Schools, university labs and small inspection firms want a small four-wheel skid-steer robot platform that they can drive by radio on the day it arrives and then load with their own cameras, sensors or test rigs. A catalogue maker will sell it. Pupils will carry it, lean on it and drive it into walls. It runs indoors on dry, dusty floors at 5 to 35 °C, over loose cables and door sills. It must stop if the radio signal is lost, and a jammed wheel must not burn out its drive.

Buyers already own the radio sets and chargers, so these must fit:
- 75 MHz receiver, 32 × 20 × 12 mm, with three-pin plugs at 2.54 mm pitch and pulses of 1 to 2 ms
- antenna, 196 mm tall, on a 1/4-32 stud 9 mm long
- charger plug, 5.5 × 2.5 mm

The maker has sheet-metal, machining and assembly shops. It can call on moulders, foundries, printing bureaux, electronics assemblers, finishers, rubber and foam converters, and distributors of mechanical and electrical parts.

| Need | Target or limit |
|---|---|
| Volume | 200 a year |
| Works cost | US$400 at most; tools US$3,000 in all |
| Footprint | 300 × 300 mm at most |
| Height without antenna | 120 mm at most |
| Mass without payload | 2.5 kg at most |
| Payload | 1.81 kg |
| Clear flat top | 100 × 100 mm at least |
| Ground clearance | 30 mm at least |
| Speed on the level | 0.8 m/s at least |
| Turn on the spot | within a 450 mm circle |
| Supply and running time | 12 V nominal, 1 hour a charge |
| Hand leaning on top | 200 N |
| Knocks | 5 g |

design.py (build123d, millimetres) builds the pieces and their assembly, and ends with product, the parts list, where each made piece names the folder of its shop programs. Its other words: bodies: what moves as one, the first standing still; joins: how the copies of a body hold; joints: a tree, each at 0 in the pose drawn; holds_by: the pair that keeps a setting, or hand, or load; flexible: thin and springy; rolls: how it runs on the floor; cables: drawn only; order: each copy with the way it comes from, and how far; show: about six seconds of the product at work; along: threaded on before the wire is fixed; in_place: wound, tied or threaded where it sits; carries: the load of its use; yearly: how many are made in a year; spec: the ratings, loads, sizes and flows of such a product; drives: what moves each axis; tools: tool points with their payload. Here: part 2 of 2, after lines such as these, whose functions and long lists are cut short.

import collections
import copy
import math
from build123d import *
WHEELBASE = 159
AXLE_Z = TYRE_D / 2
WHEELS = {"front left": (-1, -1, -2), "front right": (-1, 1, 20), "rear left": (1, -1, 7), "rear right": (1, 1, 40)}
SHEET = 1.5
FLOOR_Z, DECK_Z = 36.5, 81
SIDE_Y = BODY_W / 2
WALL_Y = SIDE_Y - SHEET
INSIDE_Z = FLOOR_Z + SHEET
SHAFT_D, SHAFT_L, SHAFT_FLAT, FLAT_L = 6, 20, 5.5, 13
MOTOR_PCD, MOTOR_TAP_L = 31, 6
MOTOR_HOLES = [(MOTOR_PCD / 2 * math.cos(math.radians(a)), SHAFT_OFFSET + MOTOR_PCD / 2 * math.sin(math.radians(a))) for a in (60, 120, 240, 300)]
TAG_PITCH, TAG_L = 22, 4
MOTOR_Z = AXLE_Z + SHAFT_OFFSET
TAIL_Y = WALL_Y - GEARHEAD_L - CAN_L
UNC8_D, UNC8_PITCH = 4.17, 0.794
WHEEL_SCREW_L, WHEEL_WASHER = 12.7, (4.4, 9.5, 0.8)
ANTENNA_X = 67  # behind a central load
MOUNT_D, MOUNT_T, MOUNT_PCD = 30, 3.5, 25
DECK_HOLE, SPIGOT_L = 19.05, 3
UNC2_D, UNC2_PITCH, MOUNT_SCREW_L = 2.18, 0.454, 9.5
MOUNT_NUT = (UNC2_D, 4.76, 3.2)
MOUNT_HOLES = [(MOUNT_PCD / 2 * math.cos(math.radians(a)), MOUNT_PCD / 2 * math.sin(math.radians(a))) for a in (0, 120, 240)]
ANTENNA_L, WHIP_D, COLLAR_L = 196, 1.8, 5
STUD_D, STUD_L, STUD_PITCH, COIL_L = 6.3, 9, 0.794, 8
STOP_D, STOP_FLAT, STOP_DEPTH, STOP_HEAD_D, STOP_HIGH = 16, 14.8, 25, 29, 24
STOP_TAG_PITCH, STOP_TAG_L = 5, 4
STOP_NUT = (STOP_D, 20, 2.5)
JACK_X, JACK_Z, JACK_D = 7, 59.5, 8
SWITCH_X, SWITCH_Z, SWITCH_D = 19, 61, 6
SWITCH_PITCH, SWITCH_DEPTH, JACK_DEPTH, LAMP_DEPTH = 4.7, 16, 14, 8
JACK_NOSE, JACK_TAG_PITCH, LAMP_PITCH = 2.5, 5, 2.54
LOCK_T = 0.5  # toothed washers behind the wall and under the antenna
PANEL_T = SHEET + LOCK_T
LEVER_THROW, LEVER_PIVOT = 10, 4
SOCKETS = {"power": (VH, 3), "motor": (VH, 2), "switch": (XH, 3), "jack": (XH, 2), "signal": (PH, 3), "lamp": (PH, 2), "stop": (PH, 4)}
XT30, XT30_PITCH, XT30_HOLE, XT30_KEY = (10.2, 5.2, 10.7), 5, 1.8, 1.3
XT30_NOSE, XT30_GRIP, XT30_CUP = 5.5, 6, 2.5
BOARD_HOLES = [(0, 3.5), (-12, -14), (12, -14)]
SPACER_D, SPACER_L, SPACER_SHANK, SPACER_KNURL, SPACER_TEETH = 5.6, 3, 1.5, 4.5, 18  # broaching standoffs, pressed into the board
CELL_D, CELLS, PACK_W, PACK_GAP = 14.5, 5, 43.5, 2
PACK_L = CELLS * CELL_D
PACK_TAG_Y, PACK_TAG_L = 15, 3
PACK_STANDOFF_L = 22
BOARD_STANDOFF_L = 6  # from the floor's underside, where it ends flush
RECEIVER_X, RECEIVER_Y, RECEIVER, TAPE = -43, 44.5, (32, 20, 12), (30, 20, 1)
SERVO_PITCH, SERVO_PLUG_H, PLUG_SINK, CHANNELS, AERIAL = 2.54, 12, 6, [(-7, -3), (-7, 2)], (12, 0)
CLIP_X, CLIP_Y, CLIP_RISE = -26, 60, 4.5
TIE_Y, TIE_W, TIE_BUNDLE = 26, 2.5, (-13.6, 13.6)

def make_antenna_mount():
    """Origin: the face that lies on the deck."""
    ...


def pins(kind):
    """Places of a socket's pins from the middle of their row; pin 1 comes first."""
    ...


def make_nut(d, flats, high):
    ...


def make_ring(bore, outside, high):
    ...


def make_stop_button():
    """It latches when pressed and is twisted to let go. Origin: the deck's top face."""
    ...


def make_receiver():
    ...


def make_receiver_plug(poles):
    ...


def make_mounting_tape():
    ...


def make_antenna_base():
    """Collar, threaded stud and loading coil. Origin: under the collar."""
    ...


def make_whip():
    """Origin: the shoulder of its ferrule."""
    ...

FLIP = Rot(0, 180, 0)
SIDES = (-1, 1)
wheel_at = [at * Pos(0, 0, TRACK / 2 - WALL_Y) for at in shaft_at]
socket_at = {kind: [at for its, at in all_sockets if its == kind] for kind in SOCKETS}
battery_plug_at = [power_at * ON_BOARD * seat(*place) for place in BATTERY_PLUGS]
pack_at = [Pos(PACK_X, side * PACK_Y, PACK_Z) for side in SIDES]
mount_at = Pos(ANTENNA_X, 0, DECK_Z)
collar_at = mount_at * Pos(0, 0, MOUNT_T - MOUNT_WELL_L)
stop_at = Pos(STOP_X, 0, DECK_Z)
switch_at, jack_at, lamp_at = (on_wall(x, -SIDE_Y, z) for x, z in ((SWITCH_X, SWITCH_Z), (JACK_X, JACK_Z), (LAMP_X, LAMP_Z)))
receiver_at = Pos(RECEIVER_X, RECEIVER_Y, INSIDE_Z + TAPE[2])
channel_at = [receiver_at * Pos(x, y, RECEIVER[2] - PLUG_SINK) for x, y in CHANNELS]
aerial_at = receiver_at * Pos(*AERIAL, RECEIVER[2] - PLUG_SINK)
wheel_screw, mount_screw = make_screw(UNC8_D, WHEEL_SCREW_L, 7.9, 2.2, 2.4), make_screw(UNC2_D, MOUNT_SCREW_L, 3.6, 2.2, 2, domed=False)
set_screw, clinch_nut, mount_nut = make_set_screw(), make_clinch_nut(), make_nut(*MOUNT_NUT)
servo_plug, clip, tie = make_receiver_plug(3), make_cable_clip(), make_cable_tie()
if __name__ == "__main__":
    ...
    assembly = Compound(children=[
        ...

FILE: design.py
        Pos(RECEIVER_X, RECEIVER_Y, INSIDE_Z) * make_mounting_tape(),  # Mounting tape-1
        receiver_at * make_receiver(),  # Receiver-1
        *[at * servo_plug for at in channel_at],  # Servo plug
        aerial_at * make_receiver_plug(1),  # Antenna plug-1
        *[Pos(CLIP_X, side * CLIP_Y, INSIDE_Z) * clip for side in SIDES],  # Cable clip
        *[Pos(WHEELBASE / 2, side * TIE_Y, MOTOR_Z) * Rot(0, -135, 0) * tie for side in SIDES],  # Cable tie
        mount_at * make_antenna_mount(),  # Antenna mount-1
        *[mount_at * Pos(x, y, MOUNT_T) * mount_screw for x, y in MOUNT_HOLES],  # Mount screw
        *[mount_at * Pos(x, y, -SHEET) * FLIP * mount_nut for x, y in MOUNT_HOLES],  # Mount nut
        collar_at * make_antenna_base(),  # Antenna base-1
        mount_at * Pos(0, 0, -SPIGOT_L) * FLIP * make_ring(STUD_D + 0.2, 10.2, LOCK_T),  # Antenna washer-1
        mount_at * Pos(0, 0, -SPIGOT_L - LOCK_T) * FLIP * make_nut(STUD_D, 9.5, 2.4),  # Antenna nut-1
        collar_at * Pos(0, 0, COLLAR_L) * make_whip(),  # Whip-1
        stop_at * make_stop_button(),  # Stop button-1
        stop_at * Pos(0, 0, -SHEET) * FLIP * make_nut(*STOP_NUT),  # Stop nut-1
    ])


# ---- Wiring
POWER_WIRE, MOTOR_WIRE, PANEL_WIRE, SIGNAL_WIRE = 2, 1.5, 1.3, 1  # 18, 20, 22 and 26 AWG
CLIP_Z = INSIDE_Z + CLIP_RISE
TAG_Y = TAIL_Y - TAG_L + 1
CROSS_X = -63.5  # where the front leads cross the floor, under the motors
HIGH_Z = 75  # where the controllers' supply leads run, above all others


def wire(d, colour, *corners):
    """A wire through corners that are rounded to four diameters."""
    points = [Vector(c) for c in corners]
    ways = [(b - a).normalized() for a, b in zip(points, points[1:])]
    through = [(points[0], ways[0])]
    for k, (before, after) in enumerate(zip(ways, ways[1:]), 1):
        room = min((points[k + n] - points[k]).length * (0.95 if k + n in (0, len(ways)) else 0.48) for n in (-1, 1))
        back = min(4 * d * math.tan(math.radians(before.get_angle(after)) / 2), room)
        through += [(points[k] - before * back, before), (points[k] + after * back, after)] if back > 1.5 else [(points[k], (before + after).normalized())]
    through.append((points[-1], ways[-1]))
    return {"d": d, "finish": f"{colour} plastic", "through": [["chassis", [round(v, 2) for v in p], [round(v, 3) for v in way]] for p, way in through]}


def twisted(start, end, strand, quarters):
    """Corners of one strand (1 or -1) of a twisted pair on a straight run."""
    start, end = Vector(start), Vector(end)
    across = (end - start).cross(Vector(0, 0, 1)).normalized()
    over = across.cross(end - start).normalized()
    return [start + (end - start) * (k / quarters) + (over * math.cos(k * math.pi / 2) + across * math.sin(k * math.pi / 2)) * strand * 0.6 * MOTOR_WIRE for k in range(quarters + 1)]


def wire_ends(kind, n):
    """Where the wires leave a plug, from pin 1 on."""
    return [(socket_at[kind][n] * Pos(p, 0, SOCKETS[kind][0].mated)).position for p in pins(kind)]


def motor_leads(side):
    """Two wires to each motor of a side; the front pair is twisted along the foot of the wall.
    White runs from pin 1 to each motor's rearward tag, so a side's motors turn alike and the mirrored side is reversed."""
    first = 2 * (side > 0)
    front_plug, rear_plug = sorted((wire_ends("motor", n) for n in (first, first + 1)), key=lambda ends: ends[0].X)
    tie_x, tie_z = WHEELBASE / 2 + TIE_BUNDLE[0], MOTOR_Z + TIE_BUNDLE[1]
    leads = []
    for colour, pole, front, rear in zip(("white", "black"), (1, -1), front_plug, rear_plug):
        strand = pole * side  # 1 for the wire that leaves its plug nearer the nose
        front_tag, rear_tag = (end * WHEELBASE / 2 + pole * TAG_PITCH / 2 for end in SIDES)
        x, z = tie_x - 0.7 * strand, tie_z - 0.7 * strand
        step_y, across = side * (37.5 - strand), side * (TAG_Y - 3 - 3 * pole)
        over = [(rear_tag, across, z)] if pole > 0 else []
        leads.append(wire(MOTOR_WIRE, colour, rear, (rear.X, step_y, rear.Z), (x, step_y, z), (x, across, z), *over, (rear_tag, side * TAG_Y, MOTOR_Z - 1.5)))
        lay, last_lay = (CLIP_Z + way * 0.6 * MOTOR_WIRE for way in (strand, pole))
        turn_y, under_y = side * (38.5 + strand), side * (TAG_Y - 2 + 2 * pole)
        under = [(front_tag, under_y, last_lay)] if pole < 0 else []
        leads.append(wire(MOTOR_WIRE, colour, front, (front.X, turn_y, front.Z), (18 + strand, turn_y, front.Z), (11 + strand, side * (57 + strand), 71), (-11 - strand, side * (CLIP_Y + strand), 71),
                          (-11 - strand, side * CLIP_Y, lay), *twisted((CLIP_X + 4, side * CLIP_Y, CLIP_Z), (-52, side * CLIP_Y, CLIP_Z), strand, 4),
                          (CROSS_X, side * CLIP_Y, lay), *twisted((CROSS_X, side * 48, CLIP_Z), (CROSS_X, side * 22, CLIP_Z), strand, 3 + side),
                          (CROSS_X, under_y, last_lay), *under, (front_tag, side * TAG_Y, MOTOR_Z - 1.5)))
    return leads


def controller_lead(side):
    """Battery, ground and pulse, from the power board along the wall to a controller."""
    n, leads = side > 0, []
    for k, (start, end, d, colour) in enumerate(zip(wire_ends("power", n), wire_ends("power", 2 + n), (POWER_WIRE, POWER_WIRE, PANEL_WIRE), ("red", "black", "white"))):
        lane = side * (1 - k)  # 1 for the wire nearest the wall
        turn_y, run_y = side * (32 + 2.4 * lane), side * (49.5 + 3 * lane)
        corner = [(end.X, run_y, HIGH_Z)] if side > 0 else []
        leads.append(wire(d, colour, start, (start.X, turn_y, start.Z), (18 + lane, turn_y, HIGH_Z), (4 + lane, run_y, HIGH_Z), *corner, (end.X, end.Y, HIGH_Z), end))
    return leads


def pack_lead(side):
    """Plus and minus, from a pack's tags to its own XT30."""
    leads = []
    for pole, colour in ((-1, "red"), (1, "black")):
        tag = (pack_at[side > 0] * Pos(-PACK_L / 2 - PACK_TAG_L + 1, pole * PACK_TAG_Y, CELL_D / 2 + 0.2)).position
        cup = (battery_plug_at[side > 0] * Pos(-pole * XT30_PITCH / 2, 0, XT30[2] + XT30_GRIP + XT30_CUP)).position
        rise_y = tag.Y - side * 3.5
        leads.append(wire(POWER_WIRE, colour, tag, (tag.X - 1, rise_y, 72), (cup.X, cup.Y, 72), cup))
    return leads


def servo_lead(side):
    """Ground, 5 V and pulse, from the power board to a channel of the receiver."""
    n, leads = side > 0, []
    for k, (start, colour) in enumerate(zip(wire_ends("signal", n), ("black", "red", "white"))):
        end, z = (channel_at[n] * Pos((1 - k) * SERVO_PITCH, 0, SERVO_PLUG_H)).position, 62.5 + 3.5 * n + 0.3 * k
        leads.append(wire(SIGNAL_WIRE, colour, start, (start.X, start.Y, z), (end.X, end.Y, z), end))
    return leads


def panel_leads():
    """The switch (run, common, charge), the jack (centre, sleeve) and the lamp (anode, cathode), each to its own plug on the power board."""
    fittings = (("switch", PANEL_WIRE, ("orange", "red", "yellow"), [switch_at * Pos(0, k * SWITCH_PITCH, -SWITCH_DEPTH) for k in (-1, 0, 1)], -45, 65),
                ("jack", PANEL_WIRE, ("red", "black"), [jack_at * Pos(0, k * JACK_TAG_PITCH / 2, -JACK_DEPTH) for k in (-1, 1)], -48.5, 61.5),
                ("lamp", SIGNAL_WIRE, ("red", "black"), [lamp_at * Pos(0, k * LAMP_PITCH / 2, -LAMP_DEPTH) for k in (-1, 1)], -53, 58.5))
    leads = []
    for kind, d, colours, tags, run_y, high in fittings:
        for k, (colour, tag, end) in enumerate(zip(colours, (at.position for at in tags), wire_ends(kind, 0))):
            z = high + 1.2 * d * k
            leads.append(wire(d, colour, tag, (tag.X, run_y, max(tag.Z, 58)), (-18, run_y, z), (-29, -40.5, z), (end.X, end.Y, z), end))
    return leads


def antenna_lead():
    """It lies in loops, so that the cover lifts far enough to pull its plug."""
    end = (aerial_at * Pos(0, 0, SERVO_PLUG_H)).position
    return wire(SIGNAL_WIRE, "grey", (ANTENNA_X, 0, collar_at.position.Z - STUD_L - COIL_L), (ANTENNA_X - 2, 0, 60), (26, 0, 64), (22, 20, 66), (8, 20, 66), (6, -20, 66),
                (-10, -20, 66), (-12, end.Y, 65), (end.X, end.Y, 65), end)


def stop_leads():
    """From the stop button to the first and last pins of its plug, in a loop, so that the cover lifts far enough to pull it."""
    ends, leads = wire_ends("stop", 0), []
    for way, end in ((-1, ends[0]), (1, ends[-1])):
        tag = (stop_at * Pos(0, way * STOP_TAG_PITCH / 2, -STOP_DEPTH)).position
        turn_y, z = -24.5 - 1.5 * way, 70.5 + 1.5 * way
        leads.append(wire(SIGNAL_WIRE, "orange", tag, (tag.X, tag.Y, 50), (-49, tag.Y, 50), (-49, tag.Y, z), (-49, turn_y, z), (end.X, turn_y, z), (end.X, end.Y, z), end))
    return leads


# ---- The product

def copies(name, *numbers):
    return [f"{name}-{n}" for n in numbers]


def bought(name, finish, material, grams, *threads):
    return {"bought": name, "finish": finish, "material": material, "grams": grams, **({"threads": list(threads)} if threads else {})}


def thread(male, d, pitch, z0, z1, x=0, y=0):
    return {"male": male, "d": d, "pitch": pitch, "from": [x, y, z0], "to": [x, y, z1]}


def put(names, way, travel):
    return {"put": names, "from": list(way), "travel": travel}


def motor_steps(n, side):
    """A gearmotor gets its suppressor, lead and plug on the bench."""
    return [{"group": f"motor {n}", "steps": [{"put": [f"Gearhead-{n}", f"Motor-{n}", f"Output shaft-{n}"]}, put([f"Suppressor-{n}"], (0, -side, 0), 10)]},
            {"put": [f"@motor {n}"], "path": [[0, -side * (SHAFT_L + 0.3), 0], [0, 0, 60]]},
            put(copies("Motor screw", *range(4 * n - 3, 4 * n + 1)), (0, side, 0), 15)]


def sockets_on(board, word="socket"):
    """The copies of a board's sockets, or of the plugs in them."""
    return [f"{kind.title()} {word}-{n}" for kind, numbers in BOARD_SOCKETS[board].items() for n in numbers]


def spacers_on(n, name="Controller standoff"):
    return copies(name, *range(len(BOARD_HOLES) * (n - 1) + 1, len(BOARD_HOLES) * n + 1))


def board_steps(n, side):
    inward, outward = (0, -side, 0), (0, side, 0)
    return [{"group": f"controller {n}", "steps": [{"put": [f"Controller board-{n}"]}, put(spacers_on(n), outward, 10), put(sockets_on(f"Controller board-{n}"), inward, 15)]},
            {"put": [f"@controller {n}"], "path": [[0, -side * 5, 0], [0, 0, 50]]}, put(spacers_on(n, "Controller screw"), outward, 15)]


def fitting_steps(name, parts):
    """A wired fitting gets its lock washer on the bench and goes in from behind; its nut is driven from outside."""
    return [{"group": name, "steps": [{"put": parts}, put([f"{name} washer-1"], (0, -1, 0), 20)]},
            {"put": [f"@{name}"], "path": [[0, 18, 0], [0, 0, 40]]}, put([f"{name} nut-1"], (0, -1, 0), 20)]


def wheel_steps(n, side):
    out = (0, side, 0)
    radial = (wheel_at[n - 1] * Pos(0, 1, 0)).position - wheel_at[n - 1].position
    return [put([f"Hub-{n}"], out, 20), put([f"Set screw-{n}"], [round(v, 5) for v in radial], 10),
            {"group": f"tyre {n}", "steps": [{"put": [f"Tyre-{n}"]}, put([f"Tyre insert-{n}"], out, 60)]},
            {"group": f"wheel {n}", "steps": [{"put": [f"Rim-{n}"]}, put([f"@tyre {n}"], out, 60)]},
            put([f"@wheel {n}"], out, 60), put([f"Wheel washer-{n}"], out, 30), put([f"Wheel screw-{n}"], out, 40)]


ABOVE, BELOW = (0, 0, 1), (0, 0, -1)
NUMBERED = [(n, name, end, side) for n, (name, (end, side, _)) in enumerate(WHEELS.items(), 1)]
GEARMOTOR = "DC gear motor 37 mm, 12 V 0.73 A, 30:1, 200 rpm, 6 mm shaft"
TOGGLE = "miniature toggle switch, changeover, 5 A 28 V DC, flatted bushing"
BOARD_SOCKETS = {"Controller board-1": {"power": [1], "motor": [1, 2]}, "Controller board-2": {"power": [2], "motor": [3, 4]},
                 "Power board-1": {"power": [3, 4], "signal": [1, 2], "switch": [1], "jack": [1], "lamp": [1], "stop": [1]}}
POWER_BOARD_PARTS = ["Fuse holder-1", "Battery plug-1", "Battery plug-2"]
PAYLOAD_KG, RATED_NM, STALL_NM = 1.81, 0.35, 1.37

product = {
    "name": "MMP-5 four-wheel skid-steer robot platform",
    "yearly": 200,
    "pieces": {
        "Tub": {"folder": "tub", "material": "aluminium 5052-H32", "finish": "aluminium"},
        "Cover": {"folder": "cover", "material": "aluminium 5052-H32", "finish": "aluminium"},
        "Hub": {"folder": "hub", "material": "aluminium 6061-T6", "finish": "aluminium"},
        "Antenna mount": {"folder": "antenna_mount", "material": "acetal (POM)", "finish": "black plastic"},
        "Controller board": {"folder": "controller_board", "material": "FR4", "finish": "green plastic"},
        "Power board": {"folder": "power_board", "material": "FR4", "finish": "green plastic"},
        "Battery strap": {"folder": "battery_strap", "material": "PA12", "finish": "white plastic"},
        "Battery pad": {"folder": "battery_pad", "material": "foam", "finish": "black rubber"},  # self-adhesive neoprene sponge
        # Stock wheels of the hobby trade
        "Rim": bought("hobby truck rim, 2.2 inch, 48 wide, 12 mm hexagon", "#8e8e92 plastic", "PA6", 30),
        "Tyre": bought("hobby truck tyre, 2.2 inch, 102 x 53", "black rubber", "rubber NR", 80),
        "Tyre insert": bought("foam insert for 2.2 inch hobby truck tyres", "dark grey plastic", "foam", 10),
        "Gearhead": bought(GEARMOTOR, "zinc steel", "zinc", 85, *[thread(False, 3, 0.5, 0, -MOTOR_TAP_L, x, y) for x, y in MOTOR_HOLES]),
        "Motor": bought(GEARMOTOR, "brass", "steel", 113),
        "Output shaft": bought(GEARMOTOR, "steel", "steel", 8),
        "Suppressor": bought("ceramic disc capacitor 100 nF 50 V", "#c89a3c plastic", "ceramic", 0.2),
        "Cover screw": {"bought": "ISO7380 M3x6", "finish": "zinc steel"},
        "Clinch nut": {"bought": "CLINCH M3"},
        "Load nut": {"bought": "CLINCH M3"},
        "Motor screw": {"bought": "ISO7380 M3x6", "finish": "zinc steel"},
        "Set screw": {"bought": "ISO4026 M4x5"},
        "Wheel washer": bought("flat washer No. 8", "zinc steel", "steel", 0.4),
        "Wheel screw": bought("button head screw 8-32 x 1/2, nylon patch", "zinc steel", "steel", 1.8, thread(True, UNC8_D, UNC8_PITCH, 0, -WHEEL_SCREW_L)),
        "Board standoff": {"bought": f"STANDOFF M2.5x{BOARD_STANDOFF_L}"},
        "Board screw": {"bought": "ISO7380 M2.5x5", "finish": "zinc steel"},
        "Controller standoff": bought("broaching standoff for circuit boards, M3 x 3", "zinc steel", "steel", 0.5, thread(False, 3, 0.5, -SPACER_L, SPACER_SHANK)),
        "Controller screw": {"bought": "ISO7380 M3x6", "finish": "zinc steel"},
        "Power socket": bought("JST VH header, 3 pins, 10 A", "white plastic", "PA6", 0.9),
        "Motor socket": bought("JST VH header, 2 pins, 10 A", "white plastic", "PA6", 0.6),
        "Switch socket": bought("JST XH header, 3 pins, 3 A", "white plastic", "PA6", 0.4),
        "Jack socket": bought("JST XH header, 2 pins, 3 A", "white plastic", "PA6", 0.3),
        "Signal socket": bought("JST PH header, 3 pins, 2 A", "white plastic", "PA6", 0.2),
        "Lamp socket": bought("JST PH header, 2 pins, 2 A", "white plastic", "PA6", 0.2),
        "Stop socket": bought("JST PH header, 4 pins, 2 A", "white plastic", "PA6", 0.3),
        "Power plug": bought("JST VH plug, 3 pins, 10 A", "white plastic", "PA6", 0.9),
        "Motor plug": bought("JST VH plug, 2 pins, 10 A", "white plastic", "PA6", 0.6),
        "Switch plug": bought("JST XH plug, 3 pins, 3 A", "white plastic", "PA6", 0.4),
        "Jack plug": bought("JST XH plug, 2 pins, 3 A", "white plastic", "PA6", 0.3),
        "Signal plug": bought("JST PH plug, 3 pins, 2 A", "white plastic", "PA6", 0.2),
        "Lamp plug": bought("JST PH plug, 2 pins, 2 A", "white plastic", "PA6", 0.2),
        "Stop plug": bought("JST PH plug, 4 pins, 2 A", "white plastic", "PA6", 0.3),
        "Battery pack": bought("NiMH battery pack 6 V 1400 mAh, five 4/5 AA cells, 70 C thermal cut-out, with leads", "white plastic", "steel", 125),
        "Pack standoff": {"bought": f"STANDOFF M3x{PACK_STANDOFF_L}"},
        "Pack screw": bought("flanged button head screw M3 x 6", "zinc steel", "steel", 0.6, thread(True, 3, 0.5, 0, -6)),
        "Main switch": bought(TOGGLE, "red plastic", "PA6", 2.5),
        "Switch bushing": bought(TOGGLE, "chrome", "brass", 2, thread(True, SWITCH_D, 0.75, 5, -PANEL_T)),
        "Switch lever": bought(TOGGLE, "chrome", "brass", 0.5),
        "Switch washer": bought("toothed lock washer 6.2 x 9.5 x 0.5", "zinc steel", "steel", 0.2),
        "Switch nut": bought("panel nut M6 x 0.75", "chrome", "brass", 0.4, thread(False, SWITCH_D, 0.75, 0, 1.6)),
        "Charging jack": bought("DC jack 5.5 x 2.5, insulated, rear mounting, 5 A", "black plastic", "PA6", 2, thread(True, JACK_D, 0.75, JACK_NOSE, -PANEL_T)),
        "Jack washer": bought("toothed lock washer 8.2 x 11 x 0.5", "zinc steel", "steel", 0.2),
        "Jack nut": bought("panel nut M8 x 0.75", "chrome", "brass", 0.6, thread(False, JACK_D, 0.75, 0, 2)),
        "Power lamp": bought("LED 3 mm, green, 10 mA", "#b4c8b8 plastic", "PC", 0.2),
        "Lamp grommet": bought("rubber grommet for a 3 mm LED", "dark grey plastic", "rubber EPDM", 0.1),
        "Mounting tape": bought("double-sided foam tape 20 x 30 x 1", "dark grey plastic", "foam", 0.2),
        "Fuse holder": bought("mini blade fuse holder for circuit boards, 20 A", "black plastic", "PA6", 1.5),
        "Fuse": bought("mini blade fuse 10 A", "red plastic", "PA6", 0.6),
        "Battery socket": bought("XT30 connector, female, 15 A", "yellow plastic", "PA6", 1),
        "Battery plug": bought("XT30 connector, male, for circuit boards, 15 A", "yellow plastic", "PA6", 1),
        "Receiver": bought("radio control receiver 75 MHz, 5 V 15 mA", "black plastic", "ABS", 12),
        "Servo plug": bought("servo plug, 3 pins at 2.54", "black plastic", "PA6", 0.4),
        "Antenna plug": bought("crimp plug, 1 pin", "black plastic", "PA6", 0.2),
        "Cable clip": bought("self-adhesive cable clip 10 x 10", "black plastic", "PA6", 0.3),
        "Cable tie": {**bought("cable tie 2.5 x 150", "black plastic", "PA6", 0.4), "flexible": True},
        "Mount screw": bought("socket cap screw 2-56 x 3/8", "stainless steel", "stainless steel 304", 0.4, thread(True, UNC2_D, UNC2_PITCH, 0, -MOUNT_SCREW_L)),
        "Mount nut": bought("nylon-insert nut 2-56, narrow", "zinc steel", "steel", 0.3, thread(False, UNC2_D, UNC2_PITCH, 0, MOUNT_NUT[2])),
        "Antenna base": bought("antenna base with loading coil, 75 MHz", "chrome", "brass", 5, thread(True, STUD_D, STUD_PITCH, 0, -STUD_L), thread(False, 3, 0.5, COLLAR_L, COLLAR_L - 6)),
        "Antenna washer": bought("toothed lock washer 1/4", "zinc steel", "steel", 0.2),
        "Antenna nut": bought("panel nut 1/4-32", "chrome", "brass", 0.9, thread(False, STUD_D, STUD_PITCH, 0, 2.4)),
        "Whip": bought("whip antenna, 75 MHz", "stainless steel", "stainless steel 304", 5, thread(True, 3, 0.5, 0, -5)),
        "Stop button": bought("latching stop button 16 mm, 29 mm head, one break contact, flatted shank", "red plastic", "PA6", 16, thread(True, STOP_D, 1, 0, -10)),
        "Stop nut": bought("panel nut M16 x 1", "zinc steel", "steel", 2.9, thread(False, STOP_D, 1, 0, STOP_NUT[2])),
    },
    "bodies": {"chassis": ["Tub-1"], "switch lever": ["Switch lever-1"],
               **{f"{name} wheel": [f"{piece}-{n}" for piece in ("Output shaft", "Hub", "Set screw", "Rim", "Tyre", "Tyre insert", "Wheel washer", "Wheel screw")] for n, name, _, _ in NUMBERED}},
    # Motor, set, cover, board, controller and pack screws go in with medium thread locker, which is no join here
    "joins": [
        # Self-clinching: the sheet flows into a groove behind a toothed ring
        *[[f"Clinch nut-{n}", "Cover-1", "press"] for n in range(1, 9)],
        *[[f"Load nut-{n}", "Cover-1", "press"] for n in range(1, 5)],
        *[[f"{name}-{n}", "Tub-1", "press"] for name in ("Board standoff", "Pack standoff") for n in range(1, 5)],
        # Broaching: the shank's teeth cut their own grooves in the laminate
        *[[name, f"Controller board-{n}", "press"] for n in (1, 2) for name in spacers_on(n)],
        *[[f"Tyre-{n}", f"Rim-{n}", "glue"] for n in range(1, 5)],
        *[[f"Suppressor-{n}", f"Motor-{n}", "solder"] for n in range(1, 5)],
        *[[name, board, "solder"] for board in BOARD_SOCKETS for name in sockets_on(board)],
        *[[name, "Power board-1", "solder"] for name in POWER_BOARD_PARTS],
        *[[f"{kind} plug-{n}", f"{kind} socket-{n}", "snap"] for kind in ("Power", "Motor") for n in range(1, 5)],
        ["Lamp grommet-1", "Tub-1", "press"], ["Power lamp-1", "Lamp grommet-1", "press"],
        *[[f"Cable tie-{n}", f"Motor-{n + 2}", "tie"] for n in (1, 2)],
        # Self-adhesive faces, which peel off for a repair
        *[[f"{name}-{n}", "Tub-1", "glue"] for name in ("Battery pad", "Cable clip") for n in (1, 2)],
        ["Mounting tape-1", "Tub-1", "glue"], ["Receiver-1", "Mounting tape-1", "glue"],
        # Held by their sprung contacts, and pulled by hand
        *[[name, "Receiver-1", "press"] for name in (*copies("Servo plug", 1, 2), "Antenna plug-1")],
        *[[f"{kind} plug-{n}", f"{kind} socket-{n}", "press"] for kind, n in (("Switch", 1), ("Jack", 1), ("Lamp", 1), ("Stop", 1), ("Signal", 1), ("Signal", 2))],
        *[[f"Battery socket-{n}", f"Battery plug-{n}", "press"] for n in (1, 2)],
        ["Fuse-1", "Fuse holder-1", "press"],
    ],
    "joints": [
        *[{"name": name, "type": "hinge", "on": "chassis", "moves": f"{name} wheel", "at": [end * WHEELBASE / 2, side * WALL_Y, AXLE_Z], "axis": [0, 1, 0]} for _, name, end, side in NUMBERED],
        {"name": "switch", "type": "hinge", "on": "chassis", "moves": "switch lever", "at": [SWITCH_X, -SIDE_Y - LEVER_PIVOT, SWITCH_Z], "axis": [1, 0, 0], "range": [0, 2 * LEVER_THROW],
         "holds_by": ["Switch bushing-1", "Switch lever-1"]},  # by the over-centre spring inside the switch
    ],
    "drives": [{"joint": name, "by": [f"Motor-{n}", f"Output shaft-{n}"], "rated": RATED_NM, "peak": STALL_NM, "speed": 1200, "brake": False} for n, name, _, _ in NUMBERED],
    "rolls": {"along": [-1, 0, 0], "wheels": [[name, f"Tyre-{n}"] for n, name, _, _ in NUMBERED]},
    "tools": [{"on": "Cover-1", "at": [0, 0, DECK_Z], "payload_kg": PAYLOAD_KG}],
    "carries": [{"on": ["Cover-1"], "newtons": round(PAYLOAD_KG * 9.81)}],
    # Battery rail, 12 V 1.4 Ah: each 6 V pack plugs into the power board (XT30, 18 AWG), which joins them in series and leads them through the 10 A fuse to the main transistor (50 A).
    # The motors take 2.9 A at rated torque. Four stalled take 9.6 A at 12 V and 11.2 A from a fresh pack; the bridges' limits cap any peak, a reversal too, at 13 A.
    # The switch (22 AWG, behind a 4 A fuse) and the stop button's break contact (26 AWG) lie in series. With the switch up and the button out, 1 mA turns the main transistor on, which feeds both controllers (18 AWG, 6.5 A each at most) and the lamp (10 mA);
    # with the switch down, the button in or the lead of either pulled, they are dead. Down also joins the battery to the charging jack (22 AWG, 2.8 A), the most that the switch carries.
    # Each controller's bridge (30 V, 19 A) feeds its side's two motors, each by its own plug (20 AWG), and brakes them by shorting; its driver holds it to 6.5 A and reports the current.
    # The processor cuts a side that takes over 2 A for 3 s (one jammed wheel takes 3 A), under 10 V or without pulses. A self-resetting 1.1 A fuse for each motor ends a stall without the processor.
    # There are no holding brakes, encoders or fans.
    # 5 V rails: the power board's regulator (100 mA) feeds the receiver by two servo leads (26 AWG), whose pulses of 1 to 2 ms go on by the third wire of each controller's lead;
    # each controller's regulator (80 mA) feeds its processor. The grey lead joins the antenna to the receiver.
    # Motors, packs, switch, stop button, jack, lamp and antenna get their leads and plugs on the bench, and nothing is soldered in the tub. Every soldered end is sleeved
    "cables": [*[lead for side in SIDES for leads in (pack_lead, controller_lead, motor_leads, servo_lead) for lead in leads(side)], *panel_leads(), *stop_leads(), antenna_lead()],
    "order": [
        {"put": ["Tub-1"]},
        put([*copies("Pack standoff", 1, 2, 3, 4), *copies("Board standoff", 1, 2, 3, 4)], BELOW, 25),
        *[step for n, _, _, side in NUMBERED for step in motor_steps(n, side)],
        {"put": copies("Cable tie", 1, 2), "in_place": "tied"},
        *fitting_steps("Jack", ["Charging jack-1"]), *fitting_steps("Switch", ["Main switch-1", "Switch bushing-1", "Switch lever-1"]),
        put(["Lamp grommet-1"], (0, -1, 0), 10), put(["Power lamp-1"], (0, 1, 0), 15),
        *board_steps(1, -1), *board_steps(2, 1),
        {"group": "power board", "steps": [{"put": ["Power board-1"]}, put([*sockets_on("Power board-1"), *POWER_BOARD_PARTS], ABOVE, 15)]},
        put(["@power board"], ABOVE, 50), put(copies("Board screw", 1, 2, 3, 4), ABOVE, 50),
        put(["Mounting tape-1", *copies("Cable clip", 1, 2), *copies("Battery pad", 1, 2)], ABOVE, 50),
        put(["Receiver-1"], ABOVE, 50),
        *[put(sockets_on(f"Controller board-{n}", "plug"), (0, -side, 0), 15) for n, side in enumerate(SIDES, 1)],
        put(copies("Battery pack", 1, 2), ABOVE, 50), put(copies("Battery strap", 1, 2), ABOVE, 50), put(copies("Pack screw", 1, 2, 3, 4), ABOVE, 30),
        put([*sockets_on("Power board-1", "plug"), *copies("Servo plug", 1, 2), "Antenna plug-1", "Fuse-1"], ABOVE, 40),
        put(copies("Battery socket", 1, 2), ABOVE, 30),
        {"group": "cover", "steps": [
            {"put": ["Cover-1"]},
            put(copies("Clinch nut", 1, 2, 3), (1, 0, 0), 10), put(copies("Clinch nut", 4, 5, 6), (-1, 0, 0), 10),
            put(["Clinch nut-7"], (0, 1, 0), 10), put(["Clinch nut-8"], (0, -1, 0), 10),
            put(copies("Load nut", 1, 2, 3, 4), BELOW, 10),
            put(["Antenna mount-1"], ABOVE, 15), put(copies("Mount screw", 1, 2, 3), ABOVE, 15), put(copies("Mount nut", 1, 2, 3), BELOW, 15),
            put(["Antenna base-1"], ABOVE, 25), put(["Antenna washer-1"], BELOW, 20), put(["Antenna nut-1"], BELOW, 20),
            put(["Stop button-1"], ABOVE, 30), put(["Stop nut-1"], BELOW, 30)]},
        put(["@cover"], ABOVE, 50),
        put(copies("Cover screw", 1, 2, 3), (-1, 0, 0), 15), put(copies("Cover screw", 4, 5, 6), (1, 0, 0), 15),
        put(["Cover screw-7"], (0, -1, 0), 15), put(["Cover screw-8"], (0, 1, 0), 15),
        *[step for n, _, _, side in NUMBERED for step in wheel_steps(n, side)],
        put(["Whip-1"], ABOVE, 15),
    ],
    "show": [{"move": {"roll": 450}, "seconds": 2}, {"move": {"roll": -150}, "seconds": 2.2}, {"move": {"roll": 0}, "seconds": 1.2},
             {"move": {"switch": 2 * LEVER_THROW}, "seconds": 0.6}],
    "spec": {"size": [260, 260, None], "grams": 2100, "volts": 12, "run_hours": 1, "loads": [{"joint": name, "newton_metres": STALL_NM} for name in WHEELS]},
}
